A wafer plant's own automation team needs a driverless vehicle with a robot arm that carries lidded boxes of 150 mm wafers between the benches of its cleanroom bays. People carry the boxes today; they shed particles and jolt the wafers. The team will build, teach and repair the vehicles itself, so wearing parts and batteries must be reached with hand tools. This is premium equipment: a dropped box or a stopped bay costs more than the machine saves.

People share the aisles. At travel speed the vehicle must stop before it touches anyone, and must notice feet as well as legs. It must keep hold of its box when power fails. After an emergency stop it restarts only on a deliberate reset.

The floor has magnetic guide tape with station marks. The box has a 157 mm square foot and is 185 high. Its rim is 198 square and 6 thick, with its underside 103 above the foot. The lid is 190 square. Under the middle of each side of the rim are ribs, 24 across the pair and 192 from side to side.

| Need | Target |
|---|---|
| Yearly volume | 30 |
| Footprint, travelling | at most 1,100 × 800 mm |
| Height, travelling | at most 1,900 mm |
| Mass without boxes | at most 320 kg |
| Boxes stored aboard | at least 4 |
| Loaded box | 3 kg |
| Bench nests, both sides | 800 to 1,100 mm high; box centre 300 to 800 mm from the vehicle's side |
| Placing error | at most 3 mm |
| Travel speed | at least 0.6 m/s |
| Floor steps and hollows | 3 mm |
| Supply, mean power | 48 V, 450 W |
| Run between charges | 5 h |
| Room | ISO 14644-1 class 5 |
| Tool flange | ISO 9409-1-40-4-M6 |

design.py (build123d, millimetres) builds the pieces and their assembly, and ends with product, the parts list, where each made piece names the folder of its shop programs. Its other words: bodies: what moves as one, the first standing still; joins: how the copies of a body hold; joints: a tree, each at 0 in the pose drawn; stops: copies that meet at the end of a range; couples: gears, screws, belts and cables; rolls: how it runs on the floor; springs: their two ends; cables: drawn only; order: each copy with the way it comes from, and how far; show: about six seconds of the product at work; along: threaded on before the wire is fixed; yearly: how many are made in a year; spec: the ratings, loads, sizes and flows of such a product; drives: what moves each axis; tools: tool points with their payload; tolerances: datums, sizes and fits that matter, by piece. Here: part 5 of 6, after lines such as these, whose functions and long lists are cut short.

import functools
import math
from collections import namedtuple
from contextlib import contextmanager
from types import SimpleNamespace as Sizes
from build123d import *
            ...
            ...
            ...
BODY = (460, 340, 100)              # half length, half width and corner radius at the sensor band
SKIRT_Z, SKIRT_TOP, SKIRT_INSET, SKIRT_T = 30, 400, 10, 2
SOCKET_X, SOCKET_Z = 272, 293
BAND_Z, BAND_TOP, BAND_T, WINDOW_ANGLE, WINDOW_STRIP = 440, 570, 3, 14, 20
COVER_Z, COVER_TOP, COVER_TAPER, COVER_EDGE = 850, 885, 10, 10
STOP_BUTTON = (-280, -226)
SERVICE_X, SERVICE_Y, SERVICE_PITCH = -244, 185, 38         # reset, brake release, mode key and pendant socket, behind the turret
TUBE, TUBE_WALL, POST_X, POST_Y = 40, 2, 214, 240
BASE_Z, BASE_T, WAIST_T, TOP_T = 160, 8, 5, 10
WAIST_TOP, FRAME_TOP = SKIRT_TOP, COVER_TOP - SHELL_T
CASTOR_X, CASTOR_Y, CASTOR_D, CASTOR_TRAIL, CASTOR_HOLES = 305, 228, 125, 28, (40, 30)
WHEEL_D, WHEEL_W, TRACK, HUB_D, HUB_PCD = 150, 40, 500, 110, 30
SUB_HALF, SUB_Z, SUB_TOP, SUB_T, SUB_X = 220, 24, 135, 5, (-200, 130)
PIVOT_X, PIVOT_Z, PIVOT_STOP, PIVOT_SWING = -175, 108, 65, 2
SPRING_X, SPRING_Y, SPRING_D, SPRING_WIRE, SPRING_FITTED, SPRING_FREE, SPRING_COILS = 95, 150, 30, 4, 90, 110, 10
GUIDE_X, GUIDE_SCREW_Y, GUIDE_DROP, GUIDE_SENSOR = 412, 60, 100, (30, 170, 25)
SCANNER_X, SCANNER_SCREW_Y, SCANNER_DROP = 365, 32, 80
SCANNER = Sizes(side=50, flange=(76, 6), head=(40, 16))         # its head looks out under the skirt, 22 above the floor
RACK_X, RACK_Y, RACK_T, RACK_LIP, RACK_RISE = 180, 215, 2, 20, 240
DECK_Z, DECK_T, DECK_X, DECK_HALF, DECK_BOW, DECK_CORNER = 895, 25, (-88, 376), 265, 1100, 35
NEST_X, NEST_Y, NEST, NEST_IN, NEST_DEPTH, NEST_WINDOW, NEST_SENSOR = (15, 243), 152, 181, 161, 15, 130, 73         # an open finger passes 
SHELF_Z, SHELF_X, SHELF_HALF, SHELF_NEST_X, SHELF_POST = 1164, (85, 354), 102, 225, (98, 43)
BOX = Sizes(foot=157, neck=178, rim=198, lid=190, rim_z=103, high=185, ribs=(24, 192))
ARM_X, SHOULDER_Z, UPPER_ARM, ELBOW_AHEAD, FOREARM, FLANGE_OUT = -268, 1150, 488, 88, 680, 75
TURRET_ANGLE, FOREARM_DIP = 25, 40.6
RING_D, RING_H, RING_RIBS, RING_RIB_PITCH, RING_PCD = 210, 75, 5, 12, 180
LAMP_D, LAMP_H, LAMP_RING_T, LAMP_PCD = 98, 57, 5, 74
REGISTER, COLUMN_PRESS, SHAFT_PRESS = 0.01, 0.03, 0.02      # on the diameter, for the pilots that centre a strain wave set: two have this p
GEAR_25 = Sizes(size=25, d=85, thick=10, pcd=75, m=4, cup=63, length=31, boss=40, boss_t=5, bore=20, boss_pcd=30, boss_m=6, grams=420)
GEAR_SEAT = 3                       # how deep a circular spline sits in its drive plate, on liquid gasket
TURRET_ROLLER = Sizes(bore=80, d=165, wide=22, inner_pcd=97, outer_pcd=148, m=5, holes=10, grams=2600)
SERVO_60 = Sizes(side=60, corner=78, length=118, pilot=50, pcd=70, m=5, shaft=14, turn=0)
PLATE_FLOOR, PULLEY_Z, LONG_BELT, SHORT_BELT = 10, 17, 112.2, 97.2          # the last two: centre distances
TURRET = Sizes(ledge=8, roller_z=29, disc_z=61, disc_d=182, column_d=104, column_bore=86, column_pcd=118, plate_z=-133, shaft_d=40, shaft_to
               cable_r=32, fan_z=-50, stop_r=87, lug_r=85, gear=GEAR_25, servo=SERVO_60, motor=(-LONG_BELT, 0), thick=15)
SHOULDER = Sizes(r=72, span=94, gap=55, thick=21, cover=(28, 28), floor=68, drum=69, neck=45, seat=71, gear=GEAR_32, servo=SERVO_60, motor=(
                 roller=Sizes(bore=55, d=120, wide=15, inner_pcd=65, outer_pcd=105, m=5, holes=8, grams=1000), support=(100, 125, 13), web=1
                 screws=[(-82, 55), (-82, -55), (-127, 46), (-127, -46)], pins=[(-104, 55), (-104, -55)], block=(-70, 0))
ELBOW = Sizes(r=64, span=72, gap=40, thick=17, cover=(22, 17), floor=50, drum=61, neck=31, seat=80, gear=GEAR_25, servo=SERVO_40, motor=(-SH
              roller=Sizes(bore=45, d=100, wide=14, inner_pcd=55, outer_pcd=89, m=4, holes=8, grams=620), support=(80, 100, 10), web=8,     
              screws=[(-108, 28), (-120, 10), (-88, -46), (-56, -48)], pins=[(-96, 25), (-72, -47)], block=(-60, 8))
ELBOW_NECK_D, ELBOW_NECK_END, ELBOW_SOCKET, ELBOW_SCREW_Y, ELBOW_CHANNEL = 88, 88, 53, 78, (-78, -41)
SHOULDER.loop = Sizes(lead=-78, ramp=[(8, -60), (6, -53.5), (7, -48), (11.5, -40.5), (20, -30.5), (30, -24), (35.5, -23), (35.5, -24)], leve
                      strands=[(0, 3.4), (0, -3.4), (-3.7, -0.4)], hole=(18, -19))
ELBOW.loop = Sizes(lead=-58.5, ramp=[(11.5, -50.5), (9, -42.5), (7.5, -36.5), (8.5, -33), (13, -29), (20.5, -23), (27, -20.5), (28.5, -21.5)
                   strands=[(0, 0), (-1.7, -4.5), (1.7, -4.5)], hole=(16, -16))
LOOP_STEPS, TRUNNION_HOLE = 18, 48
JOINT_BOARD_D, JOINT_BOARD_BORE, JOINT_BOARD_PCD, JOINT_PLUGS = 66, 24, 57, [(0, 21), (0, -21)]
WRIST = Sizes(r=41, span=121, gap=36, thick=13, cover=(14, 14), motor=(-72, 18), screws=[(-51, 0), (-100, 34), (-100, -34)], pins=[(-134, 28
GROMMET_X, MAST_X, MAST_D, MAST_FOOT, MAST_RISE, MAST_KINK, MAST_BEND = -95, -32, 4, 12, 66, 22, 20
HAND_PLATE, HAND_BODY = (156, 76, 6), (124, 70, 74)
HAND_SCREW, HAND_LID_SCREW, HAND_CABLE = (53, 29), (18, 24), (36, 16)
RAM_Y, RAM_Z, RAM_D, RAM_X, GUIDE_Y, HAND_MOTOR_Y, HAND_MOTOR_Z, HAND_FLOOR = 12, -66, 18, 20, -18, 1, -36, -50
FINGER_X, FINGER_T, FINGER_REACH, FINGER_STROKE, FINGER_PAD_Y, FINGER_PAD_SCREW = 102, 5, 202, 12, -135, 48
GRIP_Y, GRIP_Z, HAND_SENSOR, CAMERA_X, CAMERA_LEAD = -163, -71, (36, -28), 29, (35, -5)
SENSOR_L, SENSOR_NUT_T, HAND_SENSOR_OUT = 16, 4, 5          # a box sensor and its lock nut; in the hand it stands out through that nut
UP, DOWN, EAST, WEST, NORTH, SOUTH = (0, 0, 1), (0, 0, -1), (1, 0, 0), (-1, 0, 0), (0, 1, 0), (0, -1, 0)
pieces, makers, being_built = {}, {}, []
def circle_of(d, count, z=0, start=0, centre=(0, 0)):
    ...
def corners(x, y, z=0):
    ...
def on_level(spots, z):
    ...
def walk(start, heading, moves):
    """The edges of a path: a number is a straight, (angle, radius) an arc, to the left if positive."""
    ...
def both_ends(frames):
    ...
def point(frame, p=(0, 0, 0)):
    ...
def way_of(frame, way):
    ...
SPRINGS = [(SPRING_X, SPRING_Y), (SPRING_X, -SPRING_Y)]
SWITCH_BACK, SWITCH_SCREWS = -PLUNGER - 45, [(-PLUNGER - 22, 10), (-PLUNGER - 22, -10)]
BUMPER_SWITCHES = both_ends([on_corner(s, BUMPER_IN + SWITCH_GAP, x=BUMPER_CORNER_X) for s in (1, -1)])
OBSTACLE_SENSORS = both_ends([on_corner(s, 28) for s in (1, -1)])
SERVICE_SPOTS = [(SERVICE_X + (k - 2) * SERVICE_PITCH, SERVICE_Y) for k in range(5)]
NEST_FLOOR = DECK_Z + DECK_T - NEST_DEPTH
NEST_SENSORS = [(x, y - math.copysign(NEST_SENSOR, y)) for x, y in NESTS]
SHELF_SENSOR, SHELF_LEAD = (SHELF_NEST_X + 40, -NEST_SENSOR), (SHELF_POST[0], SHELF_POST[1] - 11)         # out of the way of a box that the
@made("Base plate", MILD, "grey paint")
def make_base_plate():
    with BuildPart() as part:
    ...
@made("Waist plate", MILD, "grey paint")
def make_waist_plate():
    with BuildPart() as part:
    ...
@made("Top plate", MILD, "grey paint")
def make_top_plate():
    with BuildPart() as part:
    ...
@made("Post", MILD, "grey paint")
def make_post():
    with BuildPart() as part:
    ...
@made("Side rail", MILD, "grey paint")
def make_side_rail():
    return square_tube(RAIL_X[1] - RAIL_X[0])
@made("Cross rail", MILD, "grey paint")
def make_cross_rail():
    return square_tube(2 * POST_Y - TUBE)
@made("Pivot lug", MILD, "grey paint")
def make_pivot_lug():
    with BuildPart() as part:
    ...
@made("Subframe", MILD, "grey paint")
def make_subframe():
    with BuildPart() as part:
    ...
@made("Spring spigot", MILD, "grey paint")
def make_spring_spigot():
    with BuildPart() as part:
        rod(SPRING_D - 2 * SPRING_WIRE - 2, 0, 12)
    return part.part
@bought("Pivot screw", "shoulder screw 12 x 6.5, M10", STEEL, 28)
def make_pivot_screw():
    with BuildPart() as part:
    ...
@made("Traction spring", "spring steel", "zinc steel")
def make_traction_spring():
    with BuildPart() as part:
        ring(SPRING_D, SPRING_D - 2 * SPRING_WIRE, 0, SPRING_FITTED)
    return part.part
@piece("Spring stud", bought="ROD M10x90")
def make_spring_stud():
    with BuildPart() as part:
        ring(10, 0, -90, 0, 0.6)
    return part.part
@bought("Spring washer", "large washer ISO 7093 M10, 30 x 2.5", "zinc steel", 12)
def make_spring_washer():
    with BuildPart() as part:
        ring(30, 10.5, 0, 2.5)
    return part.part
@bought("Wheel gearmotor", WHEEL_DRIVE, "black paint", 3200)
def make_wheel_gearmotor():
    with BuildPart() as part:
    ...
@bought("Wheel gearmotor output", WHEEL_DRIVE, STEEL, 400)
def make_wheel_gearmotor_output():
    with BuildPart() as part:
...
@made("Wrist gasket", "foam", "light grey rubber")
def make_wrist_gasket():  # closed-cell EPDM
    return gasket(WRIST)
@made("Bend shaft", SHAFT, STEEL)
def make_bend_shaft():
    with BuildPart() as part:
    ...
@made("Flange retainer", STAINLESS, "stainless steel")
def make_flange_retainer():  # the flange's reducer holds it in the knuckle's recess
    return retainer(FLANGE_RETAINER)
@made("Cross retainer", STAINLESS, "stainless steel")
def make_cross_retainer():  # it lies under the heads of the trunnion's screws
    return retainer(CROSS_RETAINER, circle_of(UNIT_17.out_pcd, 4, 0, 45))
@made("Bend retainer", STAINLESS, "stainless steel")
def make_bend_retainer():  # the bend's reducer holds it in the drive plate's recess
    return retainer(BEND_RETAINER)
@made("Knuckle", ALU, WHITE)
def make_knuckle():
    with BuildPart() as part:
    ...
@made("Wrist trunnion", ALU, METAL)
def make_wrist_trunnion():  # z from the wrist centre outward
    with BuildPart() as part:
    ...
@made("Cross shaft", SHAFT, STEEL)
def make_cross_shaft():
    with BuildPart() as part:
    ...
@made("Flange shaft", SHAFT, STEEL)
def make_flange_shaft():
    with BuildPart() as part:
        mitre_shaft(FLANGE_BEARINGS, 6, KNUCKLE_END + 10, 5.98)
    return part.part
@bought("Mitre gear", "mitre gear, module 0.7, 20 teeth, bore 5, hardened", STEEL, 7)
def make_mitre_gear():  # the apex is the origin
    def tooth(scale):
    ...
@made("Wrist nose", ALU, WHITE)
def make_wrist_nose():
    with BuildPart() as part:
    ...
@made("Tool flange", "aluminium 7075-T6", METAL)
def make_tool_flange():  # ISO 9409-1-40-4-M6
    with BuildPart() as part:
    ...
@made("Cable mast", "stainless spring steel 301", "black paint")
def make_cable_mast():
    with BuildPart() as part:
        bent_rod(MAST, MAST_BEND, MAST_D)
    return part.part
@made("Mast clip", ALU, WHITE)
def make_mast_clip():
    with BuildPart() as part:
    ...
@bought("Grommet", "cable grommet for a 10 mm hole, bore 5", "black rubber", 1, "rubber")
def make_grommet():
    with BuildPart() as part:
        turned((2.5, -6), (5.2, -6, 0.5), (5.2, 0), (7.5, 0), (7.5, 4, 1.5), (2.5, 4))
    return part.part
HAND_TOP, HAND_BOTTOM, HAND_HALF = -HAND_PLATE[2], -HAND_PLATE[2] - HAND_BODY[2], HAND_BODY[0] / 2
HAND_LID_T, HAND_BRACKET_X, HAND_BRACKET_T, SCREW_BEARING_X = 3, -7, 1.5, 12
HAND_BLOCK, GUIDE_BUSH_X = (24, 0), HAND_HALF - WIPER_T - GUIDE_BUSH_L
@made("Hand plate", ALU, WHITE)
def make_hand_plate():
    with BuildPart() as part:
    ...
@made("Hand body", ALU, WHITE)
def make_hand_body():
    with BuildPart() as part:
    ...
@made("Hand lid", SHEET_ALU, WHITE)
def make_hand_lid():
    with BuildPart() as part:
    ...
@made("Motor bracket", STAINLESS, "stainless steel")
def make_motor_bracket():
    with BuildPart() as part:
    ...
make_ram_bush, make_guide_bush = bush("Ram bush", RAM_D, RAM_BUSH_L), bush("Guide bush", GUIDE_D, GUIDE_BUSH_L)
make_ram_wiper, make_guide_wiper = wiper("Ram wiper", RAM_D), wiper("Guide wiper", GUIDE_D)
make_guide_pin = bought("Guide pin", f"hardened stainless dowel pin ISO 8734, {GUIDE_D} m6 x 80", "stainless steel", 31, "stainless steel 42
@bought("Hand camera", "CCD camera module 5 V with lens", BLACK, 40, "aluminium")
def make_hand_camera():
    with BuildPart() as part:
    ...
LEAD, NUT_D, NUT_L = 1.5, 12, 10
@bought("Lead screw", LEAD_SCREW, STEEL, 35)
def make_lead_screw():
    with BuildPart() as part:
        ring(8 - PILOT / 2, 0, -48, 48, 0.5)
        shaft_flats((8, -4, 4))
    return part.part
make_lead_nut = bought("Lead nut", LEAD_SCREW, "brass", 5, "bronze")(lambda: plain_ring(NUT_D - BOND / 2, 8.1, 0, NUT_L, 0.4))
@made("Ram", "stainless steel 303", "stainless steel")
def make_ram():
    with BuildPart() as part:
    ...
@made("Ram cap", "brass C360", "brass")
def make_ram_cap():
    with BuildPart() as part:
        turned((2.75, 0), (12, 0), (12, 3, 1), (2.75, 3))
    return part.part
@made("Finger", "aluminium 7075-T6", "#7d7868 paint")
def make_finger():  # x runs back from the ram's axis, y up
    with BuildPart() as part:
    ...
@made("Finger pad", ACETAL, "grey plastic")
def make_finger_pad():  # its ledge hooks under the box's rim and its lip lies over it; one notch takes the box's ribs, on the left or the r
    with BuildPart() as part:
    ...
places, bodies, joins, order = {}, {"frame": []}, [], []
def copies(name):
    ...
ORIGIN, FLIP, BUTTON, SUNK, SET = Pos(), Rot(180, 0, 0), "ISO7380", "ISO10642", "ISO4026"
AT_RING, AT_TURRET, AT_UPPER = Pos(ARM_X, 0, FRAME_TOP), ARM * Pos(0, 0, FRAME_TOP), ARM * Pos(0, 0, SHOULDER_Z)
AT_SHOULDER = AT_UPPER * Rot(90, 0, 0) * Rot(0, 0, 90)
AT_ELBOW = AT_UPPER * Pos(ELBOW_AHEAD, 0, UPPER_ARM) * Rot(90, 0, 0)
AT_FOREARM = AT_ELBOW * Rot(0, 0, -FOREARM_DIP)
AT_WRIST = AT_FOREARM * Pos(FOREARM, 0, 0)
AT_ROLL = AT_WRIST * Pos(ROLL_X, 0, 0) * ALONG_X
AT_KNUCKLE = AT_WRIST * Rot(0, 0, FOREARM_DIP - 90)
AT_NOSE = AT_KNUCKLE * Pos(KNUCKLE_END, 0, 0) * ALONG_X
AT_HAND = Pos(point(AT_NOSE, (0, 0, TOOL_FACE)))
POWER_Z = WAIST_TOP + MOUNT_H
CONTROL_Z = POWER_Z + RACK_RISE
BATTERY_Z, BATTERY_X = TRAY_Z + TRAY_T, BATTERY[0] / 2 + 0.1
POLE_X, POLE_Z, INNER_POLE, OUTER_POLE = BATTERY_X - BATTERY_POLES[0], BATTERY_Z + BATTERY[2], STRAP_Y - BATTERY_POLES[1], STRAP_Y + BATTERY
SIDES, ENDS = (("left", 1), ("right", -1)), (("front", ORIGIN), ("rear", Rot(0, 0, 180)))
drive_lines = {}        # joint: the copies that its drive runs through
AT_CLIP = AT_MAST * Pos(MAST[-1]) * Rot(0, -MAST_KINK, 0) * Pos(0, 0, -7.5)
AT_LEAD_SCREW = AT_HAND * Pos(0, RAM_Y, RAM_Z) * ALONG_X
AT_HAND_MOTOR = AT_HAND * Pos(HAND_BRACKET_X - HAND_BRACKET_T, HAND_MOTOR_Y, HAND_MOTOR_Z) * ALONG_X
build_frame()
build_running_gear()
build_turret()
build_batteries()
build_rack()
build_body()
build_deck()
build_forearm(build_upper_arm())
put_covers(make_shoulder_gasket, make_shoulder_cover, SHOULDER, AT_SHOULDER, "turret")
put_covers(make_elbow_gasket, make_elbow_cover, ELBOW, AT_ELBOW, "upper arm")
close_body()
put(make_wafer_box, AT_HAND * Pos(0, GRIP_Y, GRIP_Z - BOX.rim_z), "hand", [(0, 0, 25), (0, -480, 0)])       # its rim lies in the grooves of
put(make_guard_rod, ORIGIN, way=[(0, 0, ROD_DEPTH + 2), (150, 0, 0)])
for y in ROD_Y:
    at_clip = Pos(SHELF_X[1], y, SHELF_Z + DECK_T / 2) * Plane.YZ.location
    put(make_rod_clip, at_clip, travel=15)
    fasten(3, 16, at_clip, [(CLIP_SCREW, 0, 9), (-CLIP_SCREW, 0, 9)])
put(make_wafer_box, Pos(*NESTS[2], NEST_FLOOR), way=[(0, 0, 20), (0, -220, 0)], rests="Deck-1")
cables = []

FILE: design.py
def via(body, frame, *spots):
    return [(body, Vector(point(frame, p))) for p in spots]


def fixed(*spots):
    return via("frame", ORIGIN, *spots)


def laid(route, radius):
    """Points and directions along a route whose corners are rounded."""
    ways = [(b - a).normalized() for (_, a), (_, b) in zip(route, route[1:])]
    through = [(*route[0], ways[0])]
    for (body, corner), a, b in zip(route[1:], ways, ways[1:]):
        half = a.get_angle(b) / 2
        if half < 0.5:
            through.append((body, corner, a))
            continue
        through.append((body, corner - a * radius * tan(half), a))
        if half > 25:
            through.append((body, corner + (b - a).normalized() * radius * (1 / cos(half) - 1), (a + b).normalized()))
        through.append((body, corner + b * radius * tan(half), b))
    return through + [(*route[-1], ways[-1])]


def cable(d, *stretches, finish="black rubber"):
    """A stretch is a route, or points that have their directions already."""
    through = [p for s in stretches for p in (s if len(s[0]) == 3 else laid(s, 3.2 * d))]
    through = [p for p, before in zip(through, [None, *through]) if not before or (p[1] - before[1]).length > 0.3]
    cables.append({"d": d, "finish": finish, "through": [[body, list(p), list(way)] for body, p, way in through]})


def terminal(unit, k, copy=0):
    floor = POWER_Z + RACK_T if unit in POWER_UNITS else CONTROL_Z + RACK_T if unit in CONTROL_UNITS else BATTERY_Z
    return point(unit.frames[copy], (*unit.terminals[k], floor + unit.size[2] + TERMINAL_H))


MOTOR_OUT, FIELD_BUS, POWER_IN, SAFETY_IN = range(4)          # the last: torque off, brake supply and brake release
AMPLIFIER_LINKS = (0, 1, 2, 3, 4, 6)        # these are looped on to the next: the arm's six in one row, and the wheels' two in another
CHAINS, COILS, ARM_SAFETY, WHEEL_SAFETY, BRAKE_FEED, AXIS_MONITOR, FIELDS, STATUS = (terminal(SAFETY_CONTROLLER, k) for k in range(8))


def amplifier(axis, k):
    return terminal(WRIST_AMPLIFIER, k, axis - 3) if 3 <= axis < 6 else terminal(AMPLIFIER, k, axis if axis < 3 else axis - 3)


def over(spot, z):
    return (spot[0], spot[1], z)


def plug(name):
    return (STOP_BOARD_AT[0] + STOP_PLUGS[name][0], STOP_BOARD_AT[1] + STOP_PLUGS[name][1], CONTROL_Z + 10 + BOARD_T)


def jumper(d, a, b, z, *between, **more):
    cable(d, fixed(a, over(a, z), *between, over(b, between[-1][2] if between else z), b), **more)


def riser(d, a, b, x, low=620, high=765):
    """From the power tray to the control tray, through the slot at x."""
    slot = (x, RACK_SLOT_Y)
    jumper(d, a, b, low, over(slot, low), over(slot, high))


RED, GREY, ORANGE = "red plastic", "grey plastic", "orange plastic"
LOOM_Z, RACK_SIDE = 780, -RACK_X - 18


def wire_batteries():
    z = POLE_Z + 4.5
    for side in (1, -1):
        cable(7, fixed((side * POLE_X, INNER_POLE - 8, z), (side * POLE_X, 8 - INNER_POLE, z)), finish=RED)
    for end, unit in ((-1, BATTERY_PLUG), (1, BATTERY_FUSE)):           # the fuse is the link in the middle of the string
        for side, target in ((1, terminal(unit, end < 0)), (-1, terminal(unit, end > 0))):
            x = -end * side * POLE_X
            drop = [(x, target[1], z - 60)] * (side < 0)
            cable(7, fixed((x, end * (OUTER_POLE + 8), z), (x, target[1], z), *drop, over(target, z - 60 * (side < 0)), target), finish="black rubber" if end < 0 < side else RED)
    for k, target, x, high, finish in ((2, terminal(FUSE, 1), -60, 510, RED), (3, terminal(BUS, 0), 60, 560, "black rubber")):
        slot = (x, -RACK_SLOT_Y)
        jumper(7, terminal(BATTERY_PLUG, k), target, POLE_Z + 27, over(slot, POLE_Z + 27), over(slot, high), finish=finish)


def wire_supply():
    for target, side, z in ((terminal(FUSE, 0), 1, 500), (terminal(CONTACTOR, 1), -1, 530)):
        pole = (-SOCKET_X, BODY[1] - SKIRT_INSET - ISOLATOR_DEPTH, SOCKET_Z + side * ISOLATOR_POLE)
        cable(7, fixed(pole, (pole[0], target[1], pole[2]), (pole[0], target[1], z), over(target, z), target), finish=RED)
    for a, b in ((terminal(CONTACTOR, 0), terminal(CONTACTOR, 0, 1)), (terminal(CONTACTOR, 1, 1), terminal(BUS, 2))):
        jumper(7, a, b, 530, finish=RED)
    for a, b, z in ((terminal(CONTACTOR, 0, 1), terminal(PRECHARGE_RELAY, 0), 512), (terminal(PRECHARGE_RELAY, 1), terminal(PRECHARGE, 0), 522), (terminal(PRECHARGE, 1), terminal(CONTACTOR, 1, 1), 540)):
        jumper(3, a, b, z, finish=RED)
    for k in range(8):
        jumper(5, terminal(BUS, (4, 6, 8, 10, 11, 9, 7, 5)[k]), amplifier(k, POWER_IN), 598 + 5.5 * (k % 2), finish=ORANGE)
    jumper(4, terminal(CONTACTOR, 1), terminal(CONTROL_FUSE, 1), 515, finish=RED)
    jumper(4, terminal(CONTROL_FUSE, 0), terminal(CONVERTER_24, 0), 490, finish=RED)
    jumper(5, terminal(CONTACTOR, 1), terminal(CHARGE_FUSE, 0), 542, finish=RED)
    jumper(4, terminal(BUS, 3), terminal(CONVERTER_5, 0), 552)
    jumper(5, terminal(CONVERTER_24, 0), terminal(CONVERTER_5, 0), 500, finish=ORANGE)
    socket_back = (SOCKET_X, SKIRT_INSET - BODY[1] + 30, SOCKET_Z)
    for target, z, dx, finish in ((terminal(CHARGE_FUSE, 1), 575, -5, RED), (terminal(BUS, 1), 520, 5, "black rubber")):
        x = SOCKET_X + dx
        cable(5, fixed((x, *socket_back[1:]), (x, -120, SOCKET_Z), (x, -120, z), (x, -20, z), over(target, z), target), finish=finish)
    riser(4, terminal(CONVERTER_24, 1), plug("supply"), -25, 630, 740)
    for target, x in ((terminal(ARM_CONTROLLER, 2), -50), (terminal(VEHICLE_CONTROLLER, 0), 70)):
        riser(4, terminal(CONVERTER_24, 1), target, x, 630, 766)
    jumper(3, plug("hand"), terminal(HAND_DRIVER, 0), 730, finish=RED)
    for target, x in ((terminal(ARM_CONTROLLER, 2), -65), (terminal(VEHICLE_CONTROLLER, 0), 55), (terminal(VISION, 0), -100), (terminal(RADIO, 0), 110)):
        riser(4, terminal(CONVERTER_5, 1), target, x, 640, 760)


def wire_controls():
    for k in (0, 1):
        riser(3, terminal(CONTACTOR, 2, k), plug(f"coil {k + 1}"), 35 + 10 * k, 612, 720)
    riser(3, terminal(PRECHARGE_RELAY, 2), plug("precharge"), 100, 612, 720)
    for k in AMPLIFIER_LINKS:
        jumper(4, amplifier(k, FIELD_BUS), amplifier(k + 1, FIELD_BUS), 595, finish=GREY)
    riser(4, amplifier(0, FIELD_BUS), terminal(ARM_CONTROLLER, 0), -125)
    riser(4, amplifier(7, FIELD_BUS), terminal(VEHICLE_CONTROLLER, 2), 125)
    riser(6, terminal(ARM_TERMINAL, 0), terminal(ARM_CONTROLLER, 1), -85, 648, 772)
    riser(4, terminal(ARM_TERMINAL, 1), terminal(HAND_DRIVER, 1), -10, 635, 745)
    riser(3, terminal(ARM_TERMINAL, 1), terminal(VISION, 1), -112, 625, 745)
    for a, b in ((plug("controller"), terminal(VEHICLE_CONTROLLER, 1)), (terminal(ARM_CONTROLLER, 3), terminal(VEHICLE_CONTROLLER, 3)), (terminal(VISION, 0), terminal(ARM_CONTROLLER, 1)),
                 (terminal(HAND_DRIVER, 0), terminal(ARM_CONTROLLER, 2)), (terminal(RADIO, 0), terminal(VEHICLE_CONTROLLER, 2)), (plug("controller"), terminal(ARM_CONTROLLER, 2))):
        jumper(4, a, b, 755, finish=GREY)
    for k in range(1, 6):
        jumper(5, amplifier(k, MOTOR_OUT), terminal(ARM_TERMINAL, (2, 3, 4, 5, 7)[k - 1]), 610 + 5.5 * (k % 2), finish=ORANGE)


def wire_safety():
    """The safety controller, its two rows of amplifiers, and the fittings in the top cover."""
    for name, target in (("safety inputs", CHAINS), ("safety outputs", COILS)):
        jumper(5, plug(name), target, 760, finish=RED)
    riser(4, terminal(CONVERTER_24, 1), BRAKE_FEED, 5, 630, 768)
    for start, target, x in ((amplifier(4, SAFETY_IN), ARM_SAFETY, 20), (amplifier(6, SAFETY_IN), WHEEL_SAFETY, 90), (amplifier(5, FIELD_BUS), AXIS_MONITOR, 28), (amplifier(6, FIELD_BUS), AXIS_MONITOR, 80)):
        riser(4, start, target, x, 630, 775)
    for k in AMPLIFIER_LINKS:
        jumper(4, amplifier(k, SAFETY_IN), amplifier(k + 1, SAFETY_IN), 592, finish=RED)
    for controller in (ARM_CONTROLLER, VEHICLE_CONTROLLER):
        jumper(4, STATUS, terminal(controller, 3), 762, finish=GREY)
    reset, release, selector, mode, pendant = on_level(SERVICE_SPOTS, COVER_TOP - 40)
    beside, high = (RACK_SIDE, SERVICE_Y), LOOM_Z + 12
    for start, target in ((reset, plug("reset")), (mode, plug("mode")), (pendant, plug("pendant")), (pendant, plug("enable")), (pendant, terminal(ARM_CONTROLLER, 3))):
        jumper(3, start, target, high, (-130, SERVICE_Y, high), finish=GREY)
    jumper(3, release, selector, high + 30, finish=RED)
    for start, target in ((release, terminal(CONVERTER_24, 1)), (selector, amplifier(0, SAFETY_IN)), (selector, amplifier(7, SAFETY_IN))):
        jumper(4, start, target, high, over(beside, high), over(beside, 640), finish=RED)


def to_rack(d, lead, target, side=0):
    """A lead rises beside the rack, and comes down on its terminal; at the rear it passes under the turret's drive."""
    end = tuple(lead[-1][1])
    rise = [over(end, 700), (RACK_SIDE, side * 150 or end[1], 700), (RACK_SIDE, side * 150 or end[1], LOOM_Z)] if end[0] < -POST_X else [over(end, LOOM_Z)]
    cable(d, lead + fixed(*rise, over(target, LOOM_Z), target), finish=GREY)


def wire_sensors():
    for sonar in both_ends(END_SONARS + SIDE_SONARS):
        to_rack(4, via("frame", sonar, (-36, 0, 0), (-80, 0, 0)), terminal(VEHICLE_CONTROLLER, 4))
    for sensor in OBSTACLE_SENSORS:
        for z, back, target in ((45, -75, terminal(VEHICLE_CONTROLLER, 5)), (37, -81, FIELDS)):
            to_rack(4, via("frame", Pos(0, 0, BAND_Z + z) * sensor, (-15, 0, 0), (back, 0, 0)), target, math.copysign(1, sensor.position.Y))
    for _, end in ENDS:
        to_rack(4, via("frame", end * Pos(GUIDE_X, 75, BASE_Z - GUIDE_DROP - 12), (-GUIDE_SENSOR[0] / 2, 0, 0), (-50, 0, 0)), terminal(VEHICLE_CONTROLLER, 3))
        to_rack(4, via("frame", end * Pos(SCANNER_X, 0, BASE_Z - SCANNER_DROP - 25), (-SCANNER.side / 2, 0, 0), (-50, 0, 0)), FIELDS)
    to_rack(3, fixed((SOCKET_X, SKIRT_INSET - BODY[1] + 30, SOCKET_Z + 8), (SOCKET_X, -135, SOCKET_Z + 8)), plug("charger"))
    for k, switch in enumerate(BUMPER_SWITCHES, 1):
        to_rack(4, via("frame", Pos(0, 0, WAIST_TOP + 13) * switch, (SWITCH_BACK, 0, 0), (-100, 0, 0)), plug(f"bumper {k}"), math.copysign(1, switch.position.Y))
    for spot in NEST_SENSORS:
        jumper(3, over(spot, NEST_FLOOR - 1 - SENSOR_L), terminal(VEHICLE_CONTROLLER, 1), LOOM_Z + 12, finish=GREY)
    jumper(3, over(SHELF_SENSOR, SHELF_Z + DECK_T - NEST_DEPTH - 1 - SENSOR_L), terminal(VEHICLE_CONTROLLER, 1), SHELF_Z - 20,
           (125, SHELF_SENSOR[1], SHELF_Z - 20), over(SHELF_LEAD, SHELF_Z - 20), over(SHELF_LEAD, LOOM_Z + 12), finish=GREY)
    jumper(4, over(STOP_BUTTON, COVER_TOP - 40), plug("button"), LOOM_Z + 12, (RACK_SIDE, -150, LOOM_Z + 12), finish=RED)
    fan = point(AT_RING, (20, -FAN_FLAT - 10, TURRET.fan_z))
    cable(3, fixed(fan, (RACK_SIDE, *fan[1:]), (RACK_SIDE, fan[1], LOOM_Z), over(plug("fan"), LOOM_Z), plug("fan")))


def wire_wheels():
    for k, (_, side) in enumerate(SIDES):
        start, x, y = amplifier(6 + k, MOTOR_OUT), 280 + 15 * k, side * 45
        cable(7, fixed(start, over(start, 625), (x, y, 625), (x, y, 60), (175, y, 60)) + via("subframe", ORIGIN, (110, y, WHEEL_D / 2), (30, y, WHEEL_D / 2)), finish=ORANGE)
    start, socket_at = amplifier(0, MOTOR_OUT), point(AT_RING, (SERVO_60.side / 2, LONG_BELT, -75))
    cable(6, fixed(start, over(start, 625), (RACK_SIDE, -100, 625), (RACK_SIDE, socket_at[1], 625), (RACK_SIDE, *socket_at[1:]), socket_at), finish=ORANGE)

def turret_coil(z, end):
    """A loose coil round the turret's shaft, from its sleeve to a hole in the disc; it opens and closes as the turret turns."""
    r, slope, easing = TURRET.cable_r, 7, 60
    leave = end - math.degrees(easing * (1 - sin(slope)) / r)
    top = z + math.radians(leave - 90) * r * tan(slope)
    stations = [(a, z + math.radians(a - 90) * r * tan(slope), slope) for a in range(90, round(leave) - 20, 45)]
    stations += [(leave + math.degrees(easing * (sin(s) - sin(slope)) / r), top + easing * (cos(slope) - cos(s)), s) for s in (slope, 35, 60, 90)]
    return [("frame" if a < end / 2 else "turret", Vector(point(AT_RING, (r * cos(a), r * sin(a), h))), Vector(-sin(a) * cos(s), cos(a) * cos(s), sin(s))) for a, h, s in stations]


def wire_trunks():
    """Power and signal, from the arm's terminal to the shoulder's connector."""
    j = SHOULDER
    for trunk, k in zip(TRUNKS, (6, 4)):
        d, side, start, coil = trunk.d, trunk.side, terminal(ARM_TERMINAL, k), turret_coil(trunk.z, TURRET_ANGLE + 360 * trunk.turns)
        mouth, low = point(AT_RING, (20, TURRET.cable_r, trunk.z)), 565 - 6 * side
        corner = (RACK_SIDE + 5 - 6 * side, mouth[1])
        cable(d, fixed(start, over(start, low), over(corner, low), over(corner, mouth[2]), mouth), coil,
              [coil[-1][:2]] + via("turret", AT_SHOULDER, (FOOT_X + 5, side * TURRET.cable_r, 0), (-146, side * 38, 0), (-104, side * 38, 0), (-104, side * 38, -j.floor - 10),
                                   (j.block[0] - TRUNK_CONNECTOR.wide / 2, side * 15, -j.floor - 8)),
              finish=ORANGE if side < 0 else GREY)


def wire_fork(j, at, body, motor_back, rise, d):
    """Motor, brake and encoder of one fork, from its connector and board."""
    top, board = (*j.block, -j.floor - BLOCK_H), [point(j.at_board, (*p, BOARD_T)) for p in JOINT_PLUGS]
    cable(d, via(body, at, top, over(top, rise), over(j.motor, rise), over(j.motor, motor_back)), finish=ORANGE)
    for spot, end in zip(board, (top, (j.motor[0], j.motor[1] + 12, motor_back))):
        local = point(at.inverse(), spot)
        cable(2.5, via(body, at, local, over(local, rise + 2), over(end, rise + 2), end), finish=GREY)


def eased(spots):
    """The direction at each of a run of points: that of the arc through it and its neighbours."""
    legs = [(b - a) / (b - a).length ** 2 for a, b in zip(spots, spots[1:])]
    return [way.normalized() for way in (legs[0], *[a + b for a, b in zip(legs, legs[1:])], legs[-1])]


def slack_loop(j, at, at_drum, body, moving, strand):
    """From a fork's connector through its board, and twice round inside the drum like a clock spring, which opens and closes as the joint turns. Also gives the start of the run in the tube."""
    c, (beside, above) = j.loop, j.loop.strands[strand]
    start, end = 90 - (at.inverse() * at_drum).orientation.Z, math.degrees(math.asin(c.bend / (c.outer + c.bend)))
    rows = c.ramp + [(c.outer - c.pitch * (LOOP_STEPS - k) / 8, c.level + 0.6 * c.climb * c.outer * (k == LOOP_STEPS)) for k in range(len(c.ramp), LOOP_STEPS + 1)]
    rolls = (90, 60, 30, 0)         # the cables leave the connector side by side, and lie on each other in the spiral
    middle = [Vector((j.block[0] + TRUNK_CONNECTOR.wide / 2) * (1 - k / 5), rows[0][0], c.lead).rotate(Axis.Z, start - 90) for k in range(len(rolls))]
    middle += [Vector(r, 0, z).rotate(Axis.Z, start - (720 + start - end) * k / LOOP_STEPS) for k, (r, z) in enumerate(rows)]

    def off_middle(spot, way, roll=0):
        left = Vector(UP).cross(way).normalized()
        return spot + left * (beside * cos(roll) - above * sin(roll)) + way.cross(left) * (beside * sin(roll) + above * cos(roll))
    spots = [off_middle(*station) for station in zip(middle, eased(middle), rolls + (0,) * len(rows))]
    stations = list(zip(spots, eased(spots)))[:-1]
    arc = walk(tuple(middle[-1]), end - 90, [(90 - end, c.bend)])[0]
    for t in (0, 0.5, 1):
        way = (arc % t + (0, 0, c.climb)).normalized()
        stations.append((off_middle(arc @ t + (0, 0, c.climb * arc.length * t), way), way))
    loop = [(body if k < len(rolls) + 2 else moving, Vector(point(at_drum, tuple(spot))), Vector(way_of(at_drum, tuple(way)))) for k, (spot, way) in enumerate(stations)]
    _, last, way = loop[-1]
    return loop, [(moving, last), (moving, last + way * 40)]


def wire_upper_arm():
    s, e = SHOULDER, ELBOW
    wire_fork(s, AT_SHOULDER, "turret", s.gap - s.servo.length, -98, 5)
    wire_fork(e, AT_ELBOW, "upper arm", e.gap - e.servo.length, -72, 3)
    for strand, d, half_way, x, finish in ((0, 7, (-8, -6), -74.5, ORANGE), (1, 6, (-3, -11.3), -81.5, GREY)):
        loop, route = slack_loop(s, AT_SHOULDER, AT_SHOULDER, "turret", "upper arm", strand)
        cable(d, loop, route + via("upper arm", AT_SHOULDER, (165, *half_way), (220, -ELBOW_AHEAD - x, 0))
              + via("upper arm", AT_ELBOW, (x, ELBOW_CHANNEL[1], 0), (x, ELBOW_CHANNEL[1], -70), (e.block[0] + (x + 78), e.block[1] - 12, -e.floor - 10)), finish=finish)
    r, board = LAMP_PLUG_R, LAMP_TOP - LAMP_H + LAMP_RING_T + LAMP_SPIGOT + 3 + BOARD_T
    loop, route = slack_loop(s, AT_SHOULDER, AT_SHOULDER, "turret", "upper arm", 2)
    cable(2.5, loop, route + via("upper arm", AT_SHOULDER, (135, -9, -20), (220, 0, -20)) + via("upper arm", AT_UPPER, (-10, 0, LAMP_LEAD_Z), (-r - 1, 0, LAMP_LEAD_Z), (-r - 1, 0, board)), finish=RED)
    cable(2, via("upper arm", AT_UPPER, (-r, 1, board), (-r, 1, board + 16), *circle_of(2 * r, 14, board + 16)[6:0:-1], (r, 0, board + 16), (r, 0, board)), finish=RED)


WRIST_BLOCK_Z = BLOCK_H - BLOCK_FLANGE - WRIST.gap - WRIST.thick


def wire_forearm():
    bx = WRIST.block[0]

    def into_tube(d, strand, onward, finish):
        loop, route = slack_loop(ELBOW, AT_ELBOW, AT_FOREARM, "upper arm", "forearm", strand)
        cable(d, loop, route + onward, finish=finish)
    into_tube(6, 0, via("forearm", AT_ROLL, (0, 0, ROLL_END - 120)) + via("wrist", AT_WRIST, (ROLL_SEAT - 20, 0, 0), (bx - 2, 0, 0), (bx - 2, 0, WRIST_BLOCK_Z)), ORANGE)
    into_tube(3, 1, via("forearm", AT_FOREARM, (220, -15, 0)) + via("forearm", AT_ROLL, (*ROLL_LEAD, ROLL_END - 60), (*ROLL_LEAD, STATOR_Z[0])), ORANGE)
    into_tube(3, 2, via("forearm", AT_FOREARM, (220, 15, 0)) + via("forearm", AT_ROLL, (0, 16, ROLL_END - 60), (0, 16, ROLL_END)), GREY)
    for side in (1, -1):
        start = (bx + 2, side * 10, WRIST_BLOCK_Z)
        cable(4, via("wrist", AT_WRIST, start, over(start, -20), (WRIST.motor[0] - 15.2, side * 13, -20)), finish=ORANGE)


def wire_hand():
    (bx, _), top = WRIST.block, HAND_FLOOR + BLOCK_H
    arch = laid(via("wrist", AT_WRIST, (GROMMET_X, WRIST.r + 4, 0), (GROMMET_X, WRIST.r + 52, 0)) + via("wrist", AT_CLIP, (-28, 0, 14), (7, 0, 14)), 20)
    loop = [arch[-1][:2], *via("wrist", AT_HAND, (30, 68, 175), (24, 78, 125), (32, 96, 88), (50, 114, 120), (59, 120, 180), (52, 115, 235), (18, 100, 257), (-8, 78, 228), (12, 48, 155)),
            *via("hand", AT_HAND, (*HAND_CABLE, 66), (*HAND_CABLE, 4))]
    slack = [(*here, ((here[1] - before[1]).normalized() + (after[1] - here[1]).normalized()).normalized()) for before, here, after in zip(loop, loop[1:], loop[2:])]
    cable(5, via("wrist", AT_WRIST, (bx + 4, 2, WRIST_BLOCK_Z), (GROMMET_X, 2, 0), (GROMMET_X, WRIST.r + 4, 0)), arch, slack,
          via("hand", AT_HAND, (*HAND_CABLE, 4), (*HAND_CABLE, -16), (HAND_BLOCK[0] + 2, 10, top)))
    start = (HAND_BLOCK[0] - 4, 12, top)
    cable(3, via("hand", AT_HAND, (HAND_BLOCK[0], -8, top), (HAND_BLOCK[0], -8, -14), (-30, HAND_MOTOR_Y, -14), (-30, HAND_MOTOR_Y, HAND_MOTOR_Z + 11)), finish=ORANGE)
    cable(3, via("hand", AT_HAND, start, over(start, -16), (*CAMERA_LEAD, -16), (*CAMERA_LEAD, HAND_BOTTOM - HAND_LID_T)), finish=GREY)
    for side in (1, -1):
        x, z = side * HAND_SENSOR[0], HAND_SENSOR[1]
        cable(2, via("hand", AT_HAND, (x, SENSOR_L - HAND_SENSOR_OUT - HAND_BODY[1] / 2, z), (x, -12, z), (x - side * 6, -6, -15), (HAND_BLOCK[0] - 3, 8, -15), (HAND_BLOCK[0] - 3, 8, top)), finish=GREY)


for wire in (wire_batteries, wire_supply, wire_controls, wire_safety, wire_sensors, wire_wheels, wire_trunks, wire_upper_arm, wire_forearm, wire_hand):
    wire()


# ---------------------------------------------------------------- joints, gearing and drives
def hinge(name, on, moves, frame, limits=None, **more):
    return {"name": name, "type": "hinge", "on": on, "moves": moves, "at": point(frame), "axis": way_of(frame, UP), **({"range": limits} if limits else {}), **more}


def around(now, low, high):
    return [low - now, high - now]


AXES = [  # joint, from, to, frame, range, reducer ratio, rated and peak N m, degrees a second
    ("turret", "frame", "turret", AT_RING, around(TURRET_ANGLE, -165, 165), 100, 54, 120, 90),
    ("shoulder", "turret", "upper arm", AT_SHOULDER, around(0, -95, 95), 160, 170, 300, 70),
    ("elbow", "upper arm", "forearm", AT_ELBOW, around(-90 - FOREARM_DIP, -172, 45), 160, 80, 150, 90),
    ("forearm roll", "forearm", "wrist", AT_ROLL, around(0, -160, 160), 100, 9, 22, 150),
    ("bend", "wrist", "knuckle", AT_WRIST, around(FOREARM_DIP - 90, -110, 110), 100, 9, 22, 150),
    ("flange", "knuckle", "hand", AT_NOSE, around(TURRET_ANGLE, -170, 170), 100, 5, 10, 180)]
# The ranges are the controller's. Pins stop turret and roll, and pads shoulder and elbow, 4 to 14 degrees further on.
joints, couples, drives = [], [], []
for name, on, moves, frame, limits, ratio, rated, peak, speed in AXES:
    line = drive_lines[name]
    joints += [hinge(name, on, moves, frame, limits), hinge(f"{name} input", on, f"{name} input", frame)]
    couples.append({"follows": f"{name} input", "drive": name, "ratio": -ratio, "between": [line.wave, line.flexspline], "unit": True})
    drives.append({"joint": name, "by": line.motor, "rated": rated, "peak": peak, "speed": speed, "brake": True, **({"with": "bend"} if name == "flange" else {})})
    if name == "flange":
        joints.append(hinge("cross shaft", on, "cross shaft", AT_KNUCKLE * FLIP))
        couples.append({"follows": "cross shaft", "drive": "flange input", "ratio": -1, "between": line.gears})     # bending also turns the flange by a hundredth, which the controller takes out
    if name != "forearm roll":
        joints.append(hinge(f"{name} rotor", "wrist" if name == "flange" else on, f"{name} rotor", line.at_motor))
        couples.append({"follows": f"{name} rotor", "drive": "cross shaft" if name == "flange" else f"{name} input", "between": line.wheels, "belt": line.belt})

GRIP = drive_lines["grip"]
joints += [{"name": name, "type": "slide", "on": "hand", "moves": body, "at": point(AT_LEAD_SCREW), "axis": way, "range": [0, FINGER_STROKE]}
           for name, body, way in (("grip", "left finger", EAST), ("right finger", "right finger", WEST))]
joints += [hinge("lead screw", "hand", "lead screw", AT_LEAD_SCREW), hinge("hand rotor", "hand", "hand rotor", AT_HAND_MOTOR)]
couples += [{"follows": "lead screw", "drive": "grip", "ratio": -360 / LEAD, "between": [GRIP.screw, GRIP.nuts[0]], "unit": True},
            {"follows": "right finger", "drive": "lead screw", "ratio": -LEAD / 360, "between": [GRIP.nuts[1], GRIP.screw], "unit": True},
            {"follows": "hand rotor", "drive": "lead screw", "between": GRIP.wheels, "belt": GRIP.belt}]
drives.append({"joint": "grip", "by": GRIP.motor, "rated": 60, "peak": 120, "speed": 10})         # both fingers together

joints.append(hinge("suspension", "frame", "subframe", Pos(PIVOT_X, 0, PIVOT_Z) * Rot(90, 0, 0), [-PIVOT_SWING, PIVOT_SWING], holds_by="load"))      # at 0 the tyres stand on a level floor; they follow it 6 mm up and down
for k, (name, side) in enumerate(SIDES, 1):
    joints.append(hinge(f"{name} wheel", "subframe", f"{name} wheel", Pos(0, side * TRACK / 2, WHEEL_D / 2) * Rot(-90, 0, 0)))
    drives.append({"joint": f"{name} wheel", "by": [f"Wheel gearmotor-{k}", f"Wheel gearmotor output-{k}"], "rated": 15, "peak": 40, "speed": 535, "brake": True})
for k, (x, y, _) in enumerate(corners(CASTOR_X, CASTOR_Y), 1):
    joints += [hinge(f"castor swivel {k}", "frame", f"castor fork {k}", Pos(x, y, BASE_Z - 16)),
               hinge(f"castor wheel {k}", f"castor fork {k}", f"castor wheel {k}", Pos(x - CASTOR_TRAIL, y, CASTOR_D / 2) * Rot(-90, 0, 0))]


DOWEL_HOLES = {"Turret disc": on_level(FOOT_PINS, RING_H - 5), "Shoulder drive plate": on_level(SHOULDER.pins, 5), "Elbow drive plate": on_level(ELBOW.pins, 5),
               "Shoulder housing": on_level(SHOULDER.pins, SHOULDER.gap - 5) + [(FOOT_X + 4, y, z) for y, z in FOOT_PINS], "Elbow housing": on_level(ELBOW.pins, ELBOW.gap - 5),
               "Wrist body": on_level(WRIST.pins, WRIST.gap - 3) + on_level(WRIST.pins, 3 - WRIST.gap), "Wrist drive plate": on_level(WRIST.pins, 3), "Wrist bearing plate": on_level(WRIST.pins, 3)}


def fork_pilots(name, j):
    """What centres flexspline and wave generator in a fork's circular spline."""
    g, b, boss = j.gear, j.roller, j.gap - j.gear.length
    return {f"{name} drum": [(b.bore - REGISTER, boss - b.wide / 2, "js7"), (g.bore - REGISTER, boss + 1, "js7")],
            f"{name} gear housing": [(b.d, -g.length - 2, "H6"), (g.d, -4, "H6")],
            f"{name} drive plate": [(g.d, GEAR_SEAT - 1, "H7")]}


GEAR_PILOTS = {"Turret ring": [(TURRET.column_d, 2, "H6"), (TURRET_ROLLER.d, TURRET.roller_z + 10, "H6")],          # diameter, level and band
               "Turret column": [(TURRET.column_d + COLUMN_PRESS, 2, "js6"), (GEAR_25.d, COLUMN_END + 3, "H6")],
               "Turret disc": [(TURRET_ROLLER.bore - REGISTER, TURRET.shaft_top + 3, "js6"), (GEAR_25.bore, TURRET.shaft_top + 2, "H6")],
               "Turret shaft": [(GEAR_25.bore + SHAFT_PRESS, TURRET.shaft_top + 1.5, "js6"), (GEAR_25.bore - REGISTER, SHAFT_FOOT - 1.5, "js6")],
               **fork_pilots("Shoulder", SHOULDER), **fork_pilots("Elbow", ELBOW)}


def carry(x, y, z, turn=0):
    """The arm's pose that holds a box upright with its foot at x, y, z, and with the hand turned by turn."""
    dx, dy, up = x + GRIP_Y * sin(turn) - ARM_X, y - GRIP_Y * cos(turn), z + BOX.rim_z - GRIP_Z + FLANGE_OUT - SHOULDER_Z
    out, upper = math.hypot(dx, dy), math.hypot(UPPER_ARM, ELBOW_AHEAD)
    span = math.hypot(out, up)
    rise = math.atan2(up, out) + math.acos((upper ** 2 + span ** 2 - FOREARM ** 2) / (2 * upper * span))
    shoulder = math.degrees(rise - math.atan2(UPPER_ARM, ELBOW_AHEAD))
    forearm = math.degrees(math.atan2(up - upper * math.sin(rise), out - upper * math.cos(rise))) + FOREARM_DIP
    turret = math.degrees(math.atan2(dy, dx)) - TURRET_ANGLE
    return {name: round(angle, 2) for name, angle in (("turret", turret), ("shoulder", shoulder), ("elbow", forearm - shoulder), ("bend", -forearm), ("flange", turret - turn))}


if __name__ == "__main__":
    assembly = Compound(children=[
        *copies("Base plate"),  # Base plate
        *copies("Pivot lug"),  # Pivot lug
        *copies("Post"),  # Post
        *copies("Waist plate"),  # Waist plate
        *copies("Side rail"),  # Side rail
        *copies("Cross rail"),  # Cross rail
        *copies("Top plate"),  # Top plate
        *copies("Castor plate"),  # Castor plate
        *copies("Castor fork"),  # Castor fork
        *copies("Castor wheel"),  # Castor wheel
        *copies("Cap screw M8x12, thread lock"),  # Cap screw M8x12, thread lock
        *copies("Guide sensor pillar"),  # Guide sensor pillar
        *copies("Guide sensor"),  # Guide sensor
        *copies("Scanner pillar"),  # Scanner pillar
        *copies("Floor scanner"),  # Floor scanner
        *copies("Cap screw M5x16"),  # Cap screw M5x16
        *copies("Spring stud"),  # Spring stud
        *copies("Nut M10"),  # Nut M10
        *copies("Lock nut M10"),  # Lock nut M10
        *copies("Spring washer"),  # Spring washer
        *copies("Traction spring"),  # Traction spring
        *copies("Subframe"),  # Subframe
        *copies("Spring spigot"),  # Spring spigot
        *copies("Wheel gearmotor"),  # Wheel gearmotor
        *copies("Wheel gearmotor output"),  # Wheel gearmotor output
        *copies("Cap screw M6x16"),  # Cap screw M6x16
        *copies("Wheel hub"),  # Wheel hub
        *copies("Tyre band"),  # Tyre band
        *copies("Tyre"),  # Tyre
        *copies("Cap screw M6x20"),  # Cap screw M6x20
        *copies("Pivot screw"),  # Pivot screw
        *copies("Turret ring"),  # Turret ring
        *copies("Cap screw M8x25"),  # Cap screw M8x25
        *copies("Stop pin 6x18"),  # Stop pin 6x18
        *copies("Turret column"),  # Turret column
        *copies("Cable sleeve 12x9x16"),  # Cable sleeve 12x9x16
        *copies("Cable sleeve 10x7x16"),  # Cable sleeve 10x7x16
        *copies("Turret bearing outer ring"),  # Turret bearing outer ring
        *copies("Turret bearing inner ring"),  # Turret bearing inner ring
        *copies("Cap screw M5x25"),  # Cap screw M5x25
        *copies("Turret disc"),  # Turret disc
        *copies("Stop pin 6x20"),  # Stop pin 6x20
        *copies("Dowel 6x16"),  # Dowel 6x16
        *copies("Turret shaft"),  # Turret shaft
        *copies("Cap screw M6x30"),  # Cap screw M6x30
        *copies("Turret flexspline"),  # Turret flexspline
        *copies("Turret circular spline"),  # Turret circular spline
        *copies("Turret drive plate"),  # Turret drive plate
        *copies("Input shaft"),  # Input shaft
        *copies("Bearing 6801 outer ring"),  # Bearing 6801 outer ring
        *copies("Bearing 6801 inner ring"),  # Bearing 6801 inner ring
        *copies("Seal carrier"),  # Seal carrier
        *copies("Shaft seal"),  # Shaft seal
        *copies("Countersunk screw M3x10"),  # Countersunk screw M3x10
        *copies("Turret wave generator"),  # Turret wave generator
        *copies("Set screw M4x4, thread lock"),  # Set screw M4x4, thread lock
        *copies("Turret motor"),  # Turret motor
        *copies("Turret motor shaft"),  # Turret motor shaft
        *copies("Pulley 5M 20T bore 14"),  # Pulley 5M 20T bore 14
        *copies("Set screw M4x6, thread lock"),  # Set screw M4x6, thread lock
        *copies("Pulley 5M 30T bore 12"),  # Pulley 5M 30T bore 12
        *copies("Cap screw M4x25"),  # Cap screw M4x25
        *copies("Long belt"),  # Long belt
        *copies("Suction fan"),  # Suction fan
        *copies("Exhaust filter"),  # Exhaust filter
        *copies("Cap screw M3x40"),  # Cap screw M3x40
        *copies("Battery tray"),  # Battery tray
        *copies("Battery stop"),  # Battery stop
        *copies("Tray handle"),  # Tray handle
        *copies("Slide rail"),  # Slide rail
        *copies("Slide runner"),  # Slide runner
        *copies("Button screw M5x10, thread lock"),  # Button screw M5x10, thread lock
        *copies("Battery pad"),  # Battery pad
        *copies("Battery plug"),  # Battery plug
        *copies("Cap screw M4x8, thread lock"),  # Cap screw M4x8, thread lock
        *copies("Battery fuse"),  # Battery fuse
        *copies("Battery"),  # Battery
        *copies("Pole cover"),  # Pole cover
        *copies("Battery strap"),  # Battery strap
        *copies("Button screw M3x5, thread lock"),  # Button screw M3x5, thread lock
        *copies("Cap screw M6x6, thread lock"),  # Cap screw M6x6, thread lock
        *copies("Rubber mount"),  # Rubber mount
        *copies("Power tray"),  # Power tray
        *copies("Edge guard"),  # Edge guard
        *copies("Servo amplifier"),  # Servo amplifier
        *copies("Wrist amplifier"),  # Wrist amplifier
        *copies("Contactor"),  # Contactor
        *copies("Precharge resistor"),  # Precharge resistor
        *copies("Precharge relay"),  # Precharge relay
        *copies("Main fuse"),  # Main fuse
        *copies("Charging fuse"),  # Charging fuse
        *copies("Control fuse"),  # Control fuse
        *copies("Bus terminal"),  # Bus terminal
        *copies("Converter 24 V"),  # Converter 24 V
        *copies("Converter 5 V"),  # Converter 5 V
        *copies("Arm terminal"),  # Arm terminal
        *copies("Rack pillar"),  # Rack pillar
        *copies("Cap screw M5x12, thread lock"),  # Cap screw M5x12, thread lock
        *copies("Control tray"),  # Control tray
        *copies("Clinch standoff"),  # Clinch standoff
        *copies("Stop board"),  # Stop board
        *copies("Cap screw M3x6, thread lock"),  # Cap screw M3x6, thread lock
        *copies("Arm controller"),  # Arm controller
        *copies("Vehicle controller"),  # Vehicle controller
        *copies("Vision unit"),  # Vision unit
        *copies("Hand driver"),  # Hand driver
        *copies("Radio"),  # Radio
        *copies("Safety controller"),  # Safety controller
        *copies("Cap screw M5x8, thread lock"),  # Cap screw M5x8, thread lock
        *copies("Skirt lug"),  # Skirt lug
        *copies("Bumper"),  # Bumper
        *copies("Bumper tab"),  # Bumper tab
        *copies("Bumper mount"),  # Bumper mount
        *copies("Bumper sleeve"),  # Bumper sleeve
        *copies("Bumper switch"),  # Bumper switch
        *copies("Cap screw M4x14"),  # Cap screw M4x14
        *copies("End skirt"),  # End skirt
        *copies("Charging socket"),  # Charging socket
        *copies("Socket insert"),  # Socket insert
        *copies("Panel nut M30"),  # Panel nut M30
        *copies("Isolator"),  # Isolator
        *copies("Isolator knob"),  # Isolator knob
        *copies("Low band pillar"),  # Low band pillar
        *copies("Band ring"),  # Band ring
        *copies("Obstacle sensor"),  # Obstacle sensor
        *copies("High band pillar"),  # High band pillar
        *copies("End panel"),  # End panel
        *copies("Ribbed panel"),  # Ribbed panel
        *copies("Panel post"),  # Panel post
        *copies("Corner window"),  # Corner window
        *copies("Window strip"),  # Window strip
        *copies("Sonar"),  # Sonar
        *copies("Shell bracket"),  # Shell bracket
        *copies("Cap screw M5x10, thread lock"),  # Cap screw M5x10, thread lock
        *copies("Top cover"),  # Top cover
        *copies("Stop button collar"),  # Stop button collar
        *copies("Stop button"),  # Stop button
        *copies("Reset button"),  # Reset button
        *copies("Brake release button"),  # Brake release button
        *copies("Brake selector"),  # Brake selector
        *copies("Mode switch"),  # Mode switch
        *copies("Pendant socket"),  # Pendant socket
        *copies("Panel nut M22"),  # Panel nut M22
        *copies("Arm plate"),  # Arm plate
        *copies("Cap screw M5x20"),  # Cap screw M5x20
        *copies("Deck spacer"),  # Deck spacer
        *copies("Deck"),  # Deck
        *copies("Nest"),  # Nest
        *copies("Cap screw M3x16"),  # Cap screw M3x16
        *copies("Box sensor"),  # Box sensor
        *copies("Sensor nut"),  # Sensor nut
        *copies("Shelf post"),  # Shelf post
        *copies("Cap screw M6x35"),  # Cap screw M6x35
        *copies("Shelf"),  # Shelf
        *copies("Cap screw M6x40"),  # Cap screw M6x40
        *copies("Shoulder housing"),  # Shoulder housing
        *copies("Foot plate"),  # Foot plate
        *copies("Shoulder pad"),  # Shoulder pad
        *copies("Dowel 6x20"),  # Dowel 6x20
        *copies("Shoulder gear housing"),  # Shoulder gear housing
        *copies("Shoulder bearing outer ring"),  # Shoulder bearing outer ring
        *copies("Shoulder bearing inner ring"),  # Shoulder bearing inner ring
        *copies("Shoulder drum"),  # Shoulder drum
        *copies("Bearing 6820 outer ring"),  # Bearing 6820 outer ring
        *copies("Bearing 6820 inner ring"),  # Bearing 6820 inner ring
        *copies("Shoulder flexspline"),  # Shoulder flexspline
        *copies("Cap screw M8x20, thread lock"),  # Cap screw M8x20, thread lock
        *copies("Shoulder circular spline"),  # Shoulder circular spline
        *copies("Shoulder drive plate"),  # Shoulder drive plate
        *copies("Shoulder wave generator"),  # Shoulder wave generator
        *copies("Shoulder motor"),  # Shoulder motor
        *copies("Shoulder motor shaft"),  # Shoulder motor shaft
        *copies("Cap screw M5x30"),  # Cap screw M5x30
        *copies("Shoulder trunnion"),  # Shoulder trunnion
        *copies("Cap screw M4x12"),  # Cap screw M4x12
        *copies("Board spacer"),  # Board spacer
        *copies("Joint board"),  # Joint board
        *copies("Trunk connector"),  # Trunk connector
        *copies("Cap screw M3x10"),  # Cap screw M3x10
        *copies("Tube flange"),  # Tube flange
        *copies("Upper arm tube"),  # Upper arm tube
        *copies("Dowel 4x8"),  # Dowel 4x8
        *copies("Cable sleeve 6x3x4"),  # Cable sleeve 6x3x4
        *copies("Lamp ring"),  # Lamp ring
        *copies("Nylon spacer"),  # Nylon spacer
        *copies("Lamp board"),  # Lamp board
        *copies("Cap screw M2.5x8"),  # Cap screw M2.5x8
        *copies("Lamp lens"),  # Lamp lens
        *copies("Set screw M3x12"),  # Set screw M3x12
        *copies("Elbow housing"),  # Elbow housing
        *copies("Countersunk screw M4x16"),  # Countersunk screw M4x16
        *copies("Stop pad"),  # Stop pad
        *copies("Elbow gear housing"),  # Elbow gear housing
        *copies("Elbow bearing outer ring"),  # Elbow bearing outer ring
        *copies("Elbow bearing inner ring"),  # Elbow bearing inner ring
        *copies("Cap screw M4x16"),  # Cap screw M4x16
        *copies("Elbow drum"),  # Elbow drum
        *copies("Bearing 6816 outer ring"),  # Bearing 6816 outer ring
        *copies("Bearing 6816 inner ring"),  # Bearing 6816 inner ring
        *copies("Elbow flexspline"),  # Elbow flexspline
        *copies("Elbow circular spline"),  # Elbow circular spline
        *copies("Elbow drive plate"),  # Elbow drive plate
        *copies("Elbow wave generator"),  # Elbow wave generator
        *copies("Elbow motor"),  # Elbow motor
        *copies("Elbow motor shaft"),  # Elbow motor shaft
        *copies("Pulley 5M 20T bore 8"),  # Pulley 5M 20T bore 8
        *copies("Short belt"),  # Short belt
        *copies("Elbow trunnion"),  # Elbow trunnion
        *copies("Forearm tube"),  # Forearm tube
        *copies("Roll housing"),  # Roll housing
        *copies("Roll stator"),  # Roll stator
        *copies("Roll shaft"),  # Roll shaft
        *copies("Roll rotor"),  # Roll rotor
        *copies("Roll cap"),  # Roll cap
        *copies("Cable sleeve 4x3x9"),  # Cable sleeve 4x3x9
        *copies("Roll brake"),  # Roll brake
        *copies("Roll brake hub"),  # Roll brake hub
        *copies("Roll encoder"),  # Roll encoder
        *copies("Roll encoder disc"),  # Roll encoder disc
        *copies("Cap screw M2.5x35"),  # Cap screw M2.5x35
        *copies("Size 17 reducer case"),  # Size 17 reducer case
        *copies("Size 17 reducer output"),  # Size 17 reducer output
        *copies("Size 17 wave generator"),  # Size 17 wave generator
        *copies("Stop sleeve"),  # Stop sleeve
        *copies("Cap screw M3x20"),  # Cap screw M3x20
        *copies("Cap screw M3x22"),  # Cap screw M3x22
        *copies("Wrist body"),  # Wrist body
        *copies("Stop pin 4x16"),  # Stop pin 4x16
        *copies("Dowel 4x12"),  # Dowel 4x12
        *copies("Grommet"),  # Grommet
        *copies("Cap screw M3x14"),  # Cap screw M3x14
        *copies("Blanking plug"),  # Blanking plug
        *copies("Cable tube"),  # Cable tube
        *copies("Wrist drive plate"),  # Wrist drive plate
        *copies("Bearing 688 outer ring"),  # Bearing 688 outer ring
        *copies("Bearing 688 inner ring"),  # Bearing 688 inner ring
        *copies("Bend shaft"),  # Bend shaft
        *copies("Bend retainer"),  # Bend retainer
        *copies("Wrist motor"),  # Wrist motor
        *copies("Wrist motor shaft"),  # Wrist motor shaft
        *copies("Pulley GT2 25T bore 5"),  # Pulley GT2 25T bore 5
        *copies("Set screw M3x4, thread lock"),  # Set screw M3x4, thread lock
        *copies("Pulley GT2 36T bore 8"),  # Pulley GT2 36T bore 8
        *copies("Wrist belt"),  # Wrist belt
        *copies("Knuckle"),  # Knuckle
        *copies("Flange shaft"),  # Flange shaft
        *copies("Flange retainer"),  # Flange retainer
        *copies("Bearing 626 outer ring"),  # Bearing 626 outer ring
        *copies("Bearing 626 inner ring"),  # Bearing 626 inner ring
        *copies("Mitre gear"),  # Mitre gear
        *copies("Set screw M3x3, thread lock"),  # Set screw M3x3, thread lock
        *copies("Size 11 reducer case"),  # Size 11 reducer case
        *copies("Size 11 reducer output"),  # Size 11 reducer output
        *copies("Size 11 wave generator"),  # Size 11 wave generator
        *copies("Wrist nose"),  # Wrist nose
        *copies("Tool flange"),  # Tool flange
        *copies("Cap screw M3x12"),  # Cap screw M3x12
        *copies("Wrist trunnion"),  # Wrist trunnion
        *copies("Cross shaft"),  # Cross shaft
        *copies("Cross retainer"),  # Cross retainer
        *copies("Bearing 686 outer ring"),  # Bearing 686 outer ring
        *copies("Bearing 686 inner ring"),  # Bearing 686 inner ring
        *copies("Cap screw M3x65"),  # Cap screw M3x65
        *copies("Wrist bearing plate"),  # Wrist bearing plate
        *copies("Bearing 6808 outer ring"),  # Bearing 6808 outer ring
        *copies("Bearing 6808 inner ring"),  # Bearing 6808 inner ring
        *copies("Harness connector"),  # Harness connector
        *copies("Cable mast"),  # Cable mast
        *copies("Mast clip"),  # Mast clip
        *copies("Cable sleeve 8x5x14"),  # Cable sleeve 8x5x14
        *copies("Pulley GT2 36T bore 6"),  # Pulley GT2 36T bore 6
        *copies("Dowel 6x12"),  # Dowel 6x12
        *copies("Hand plate"),  # Hand plate
        *copies("Hand body"),  # Hand body
        *copies("Motor bracket"),  # Motor bracket
        *copies("Hand motor"),  # Hand motor
        *copies("Hand motor shaft"),  # Hand motor shaft
        *copies("Button screw M3x6, thread lock"),  # Button screw M3x6, thread lock
        *copies("Pulley GT2 28T bore 4"),  # Pulley GT2 28T bore 4
        *copies("Pulley GT2 28T bore 8"),  # Pulley GT2 28T bore 8
        *copies("Hand belt"),  # Hand belt
        *copies("Lead screw"),  # Lead screw
        *copies("Ram bush"),  # Ram bush
        *copies("Guide bush"),  # Guide bush
        *copies("Ram wiper"),  # Ram wiper
        *copies("Guide wiper"),  # Guide wiper
        *copies("Finger"),  # Finger
        *copies("Guide pin"),  # Guide pin
        *copies("Ram"),  # Ram
        *copies("Lead nut"),  # Lead nut
        *copies("Ram cap"),  # Ram cap
        *copies("Button screw M5x12, thread lock"),  # Button screw M5x12, thread lock
        *copies("Finger pad"),  # Finger pad
        *copies("Button screw M3x12"),  # Button screw M3x12
        *copies("Hand lid"),  # Hand lid
        *copies("Hand camera"),  # Hand camera
        *copies("Cap screw M3x8"),  # Cap screw M3x8
        *copies("Button screw M3x8"),  # Button screw M3x8
        *copies("Button screw M4x10, thread lock"),  # Button screw M4x10, thread lock
        *copies("Cap screw M4x50"),  # Cap screw M4x50
        *copies("Wrist gasket"),  # Wrist gasket
        *copies("Wrist cover"),  # Wrist cover
        *copies("Button screw M3x10"),  # Button screw M3x10
        *copies("Countersunk screw M3x8"),  # Countersunk screw M3x8
        *copies("Shoulder gasket"),  # Shoulder gasket
        *copies("Shoulder cover"),  # Shoulder cover
        *copies("Elbow gasket"),  # Elbow gasket
        *copies("Elbow cover"),  # Elbow cover
        *copies("Side skirt"),  # Side skirt
        *copies("Shell half"),  # Shell half
        *copies("Seam strip"),  # Seam strip
        *copies("Threaded insert"),  # Threaded insert
        *copies("Shell pull"),  # Shell pull
        *copies("Button screw M4x10, nylon patch"),  # Button screw M4x10, nylon patch
        *copies("Button screw M4x8, nylon patch"),  # Button screw M4x8, nylon patch
        *copies("Wafer box"),  # Wafer box
        *copies("Guard rod"),  # Guard rod
        *copies("Rod clip"),  # Rod clip
    ])

product = {
    "name": "Cleanroom mobile robot with six-axis arm",
    "yearly": 30,

    "pieces": {name: facts for name, facts in pieces.items() if name in places},
    "bodies": bodies,
    "joins": joins,
    "joints": joints,
    "stops": [{"joint": "suspension", "at": end, "between": ["Subframe-1", "Pivot screw-2"]} for end in (-PIVOT_SWING, PIVOT_SWING)]
             + [{"joint": "grip", "at": end, "between": ["Ram-1", GRIP.stops[0]]} for end in (0, FINGER_STROKE)],
    "couples": couples,
    "drives": drives,
    "springs": [{"copy": f"Traction spring-{k}", "from": ["frame", [x, y, SUB_Z + SUB_T + SPRING_FITTED]], "to": ["subframe", [x, y, SUB_Z + SUB_T]]} for k, (x, y) in enumerate(SPRINGS, 1)],
    "rolls": {"along": EAST, "wheels": [["left wheel", "Tyre-1"], ["right wheel", "Tyre-2"], *[[f"castor wheel {k}", f"Castor wheel-{k}"] for k in range(1, 5)]]},
    "tools": [{"on": "Finger pad-1", "at": point(AT_HAND, (0, GRIP_Y, GRIP_Z)), "payload_kg": 3}],
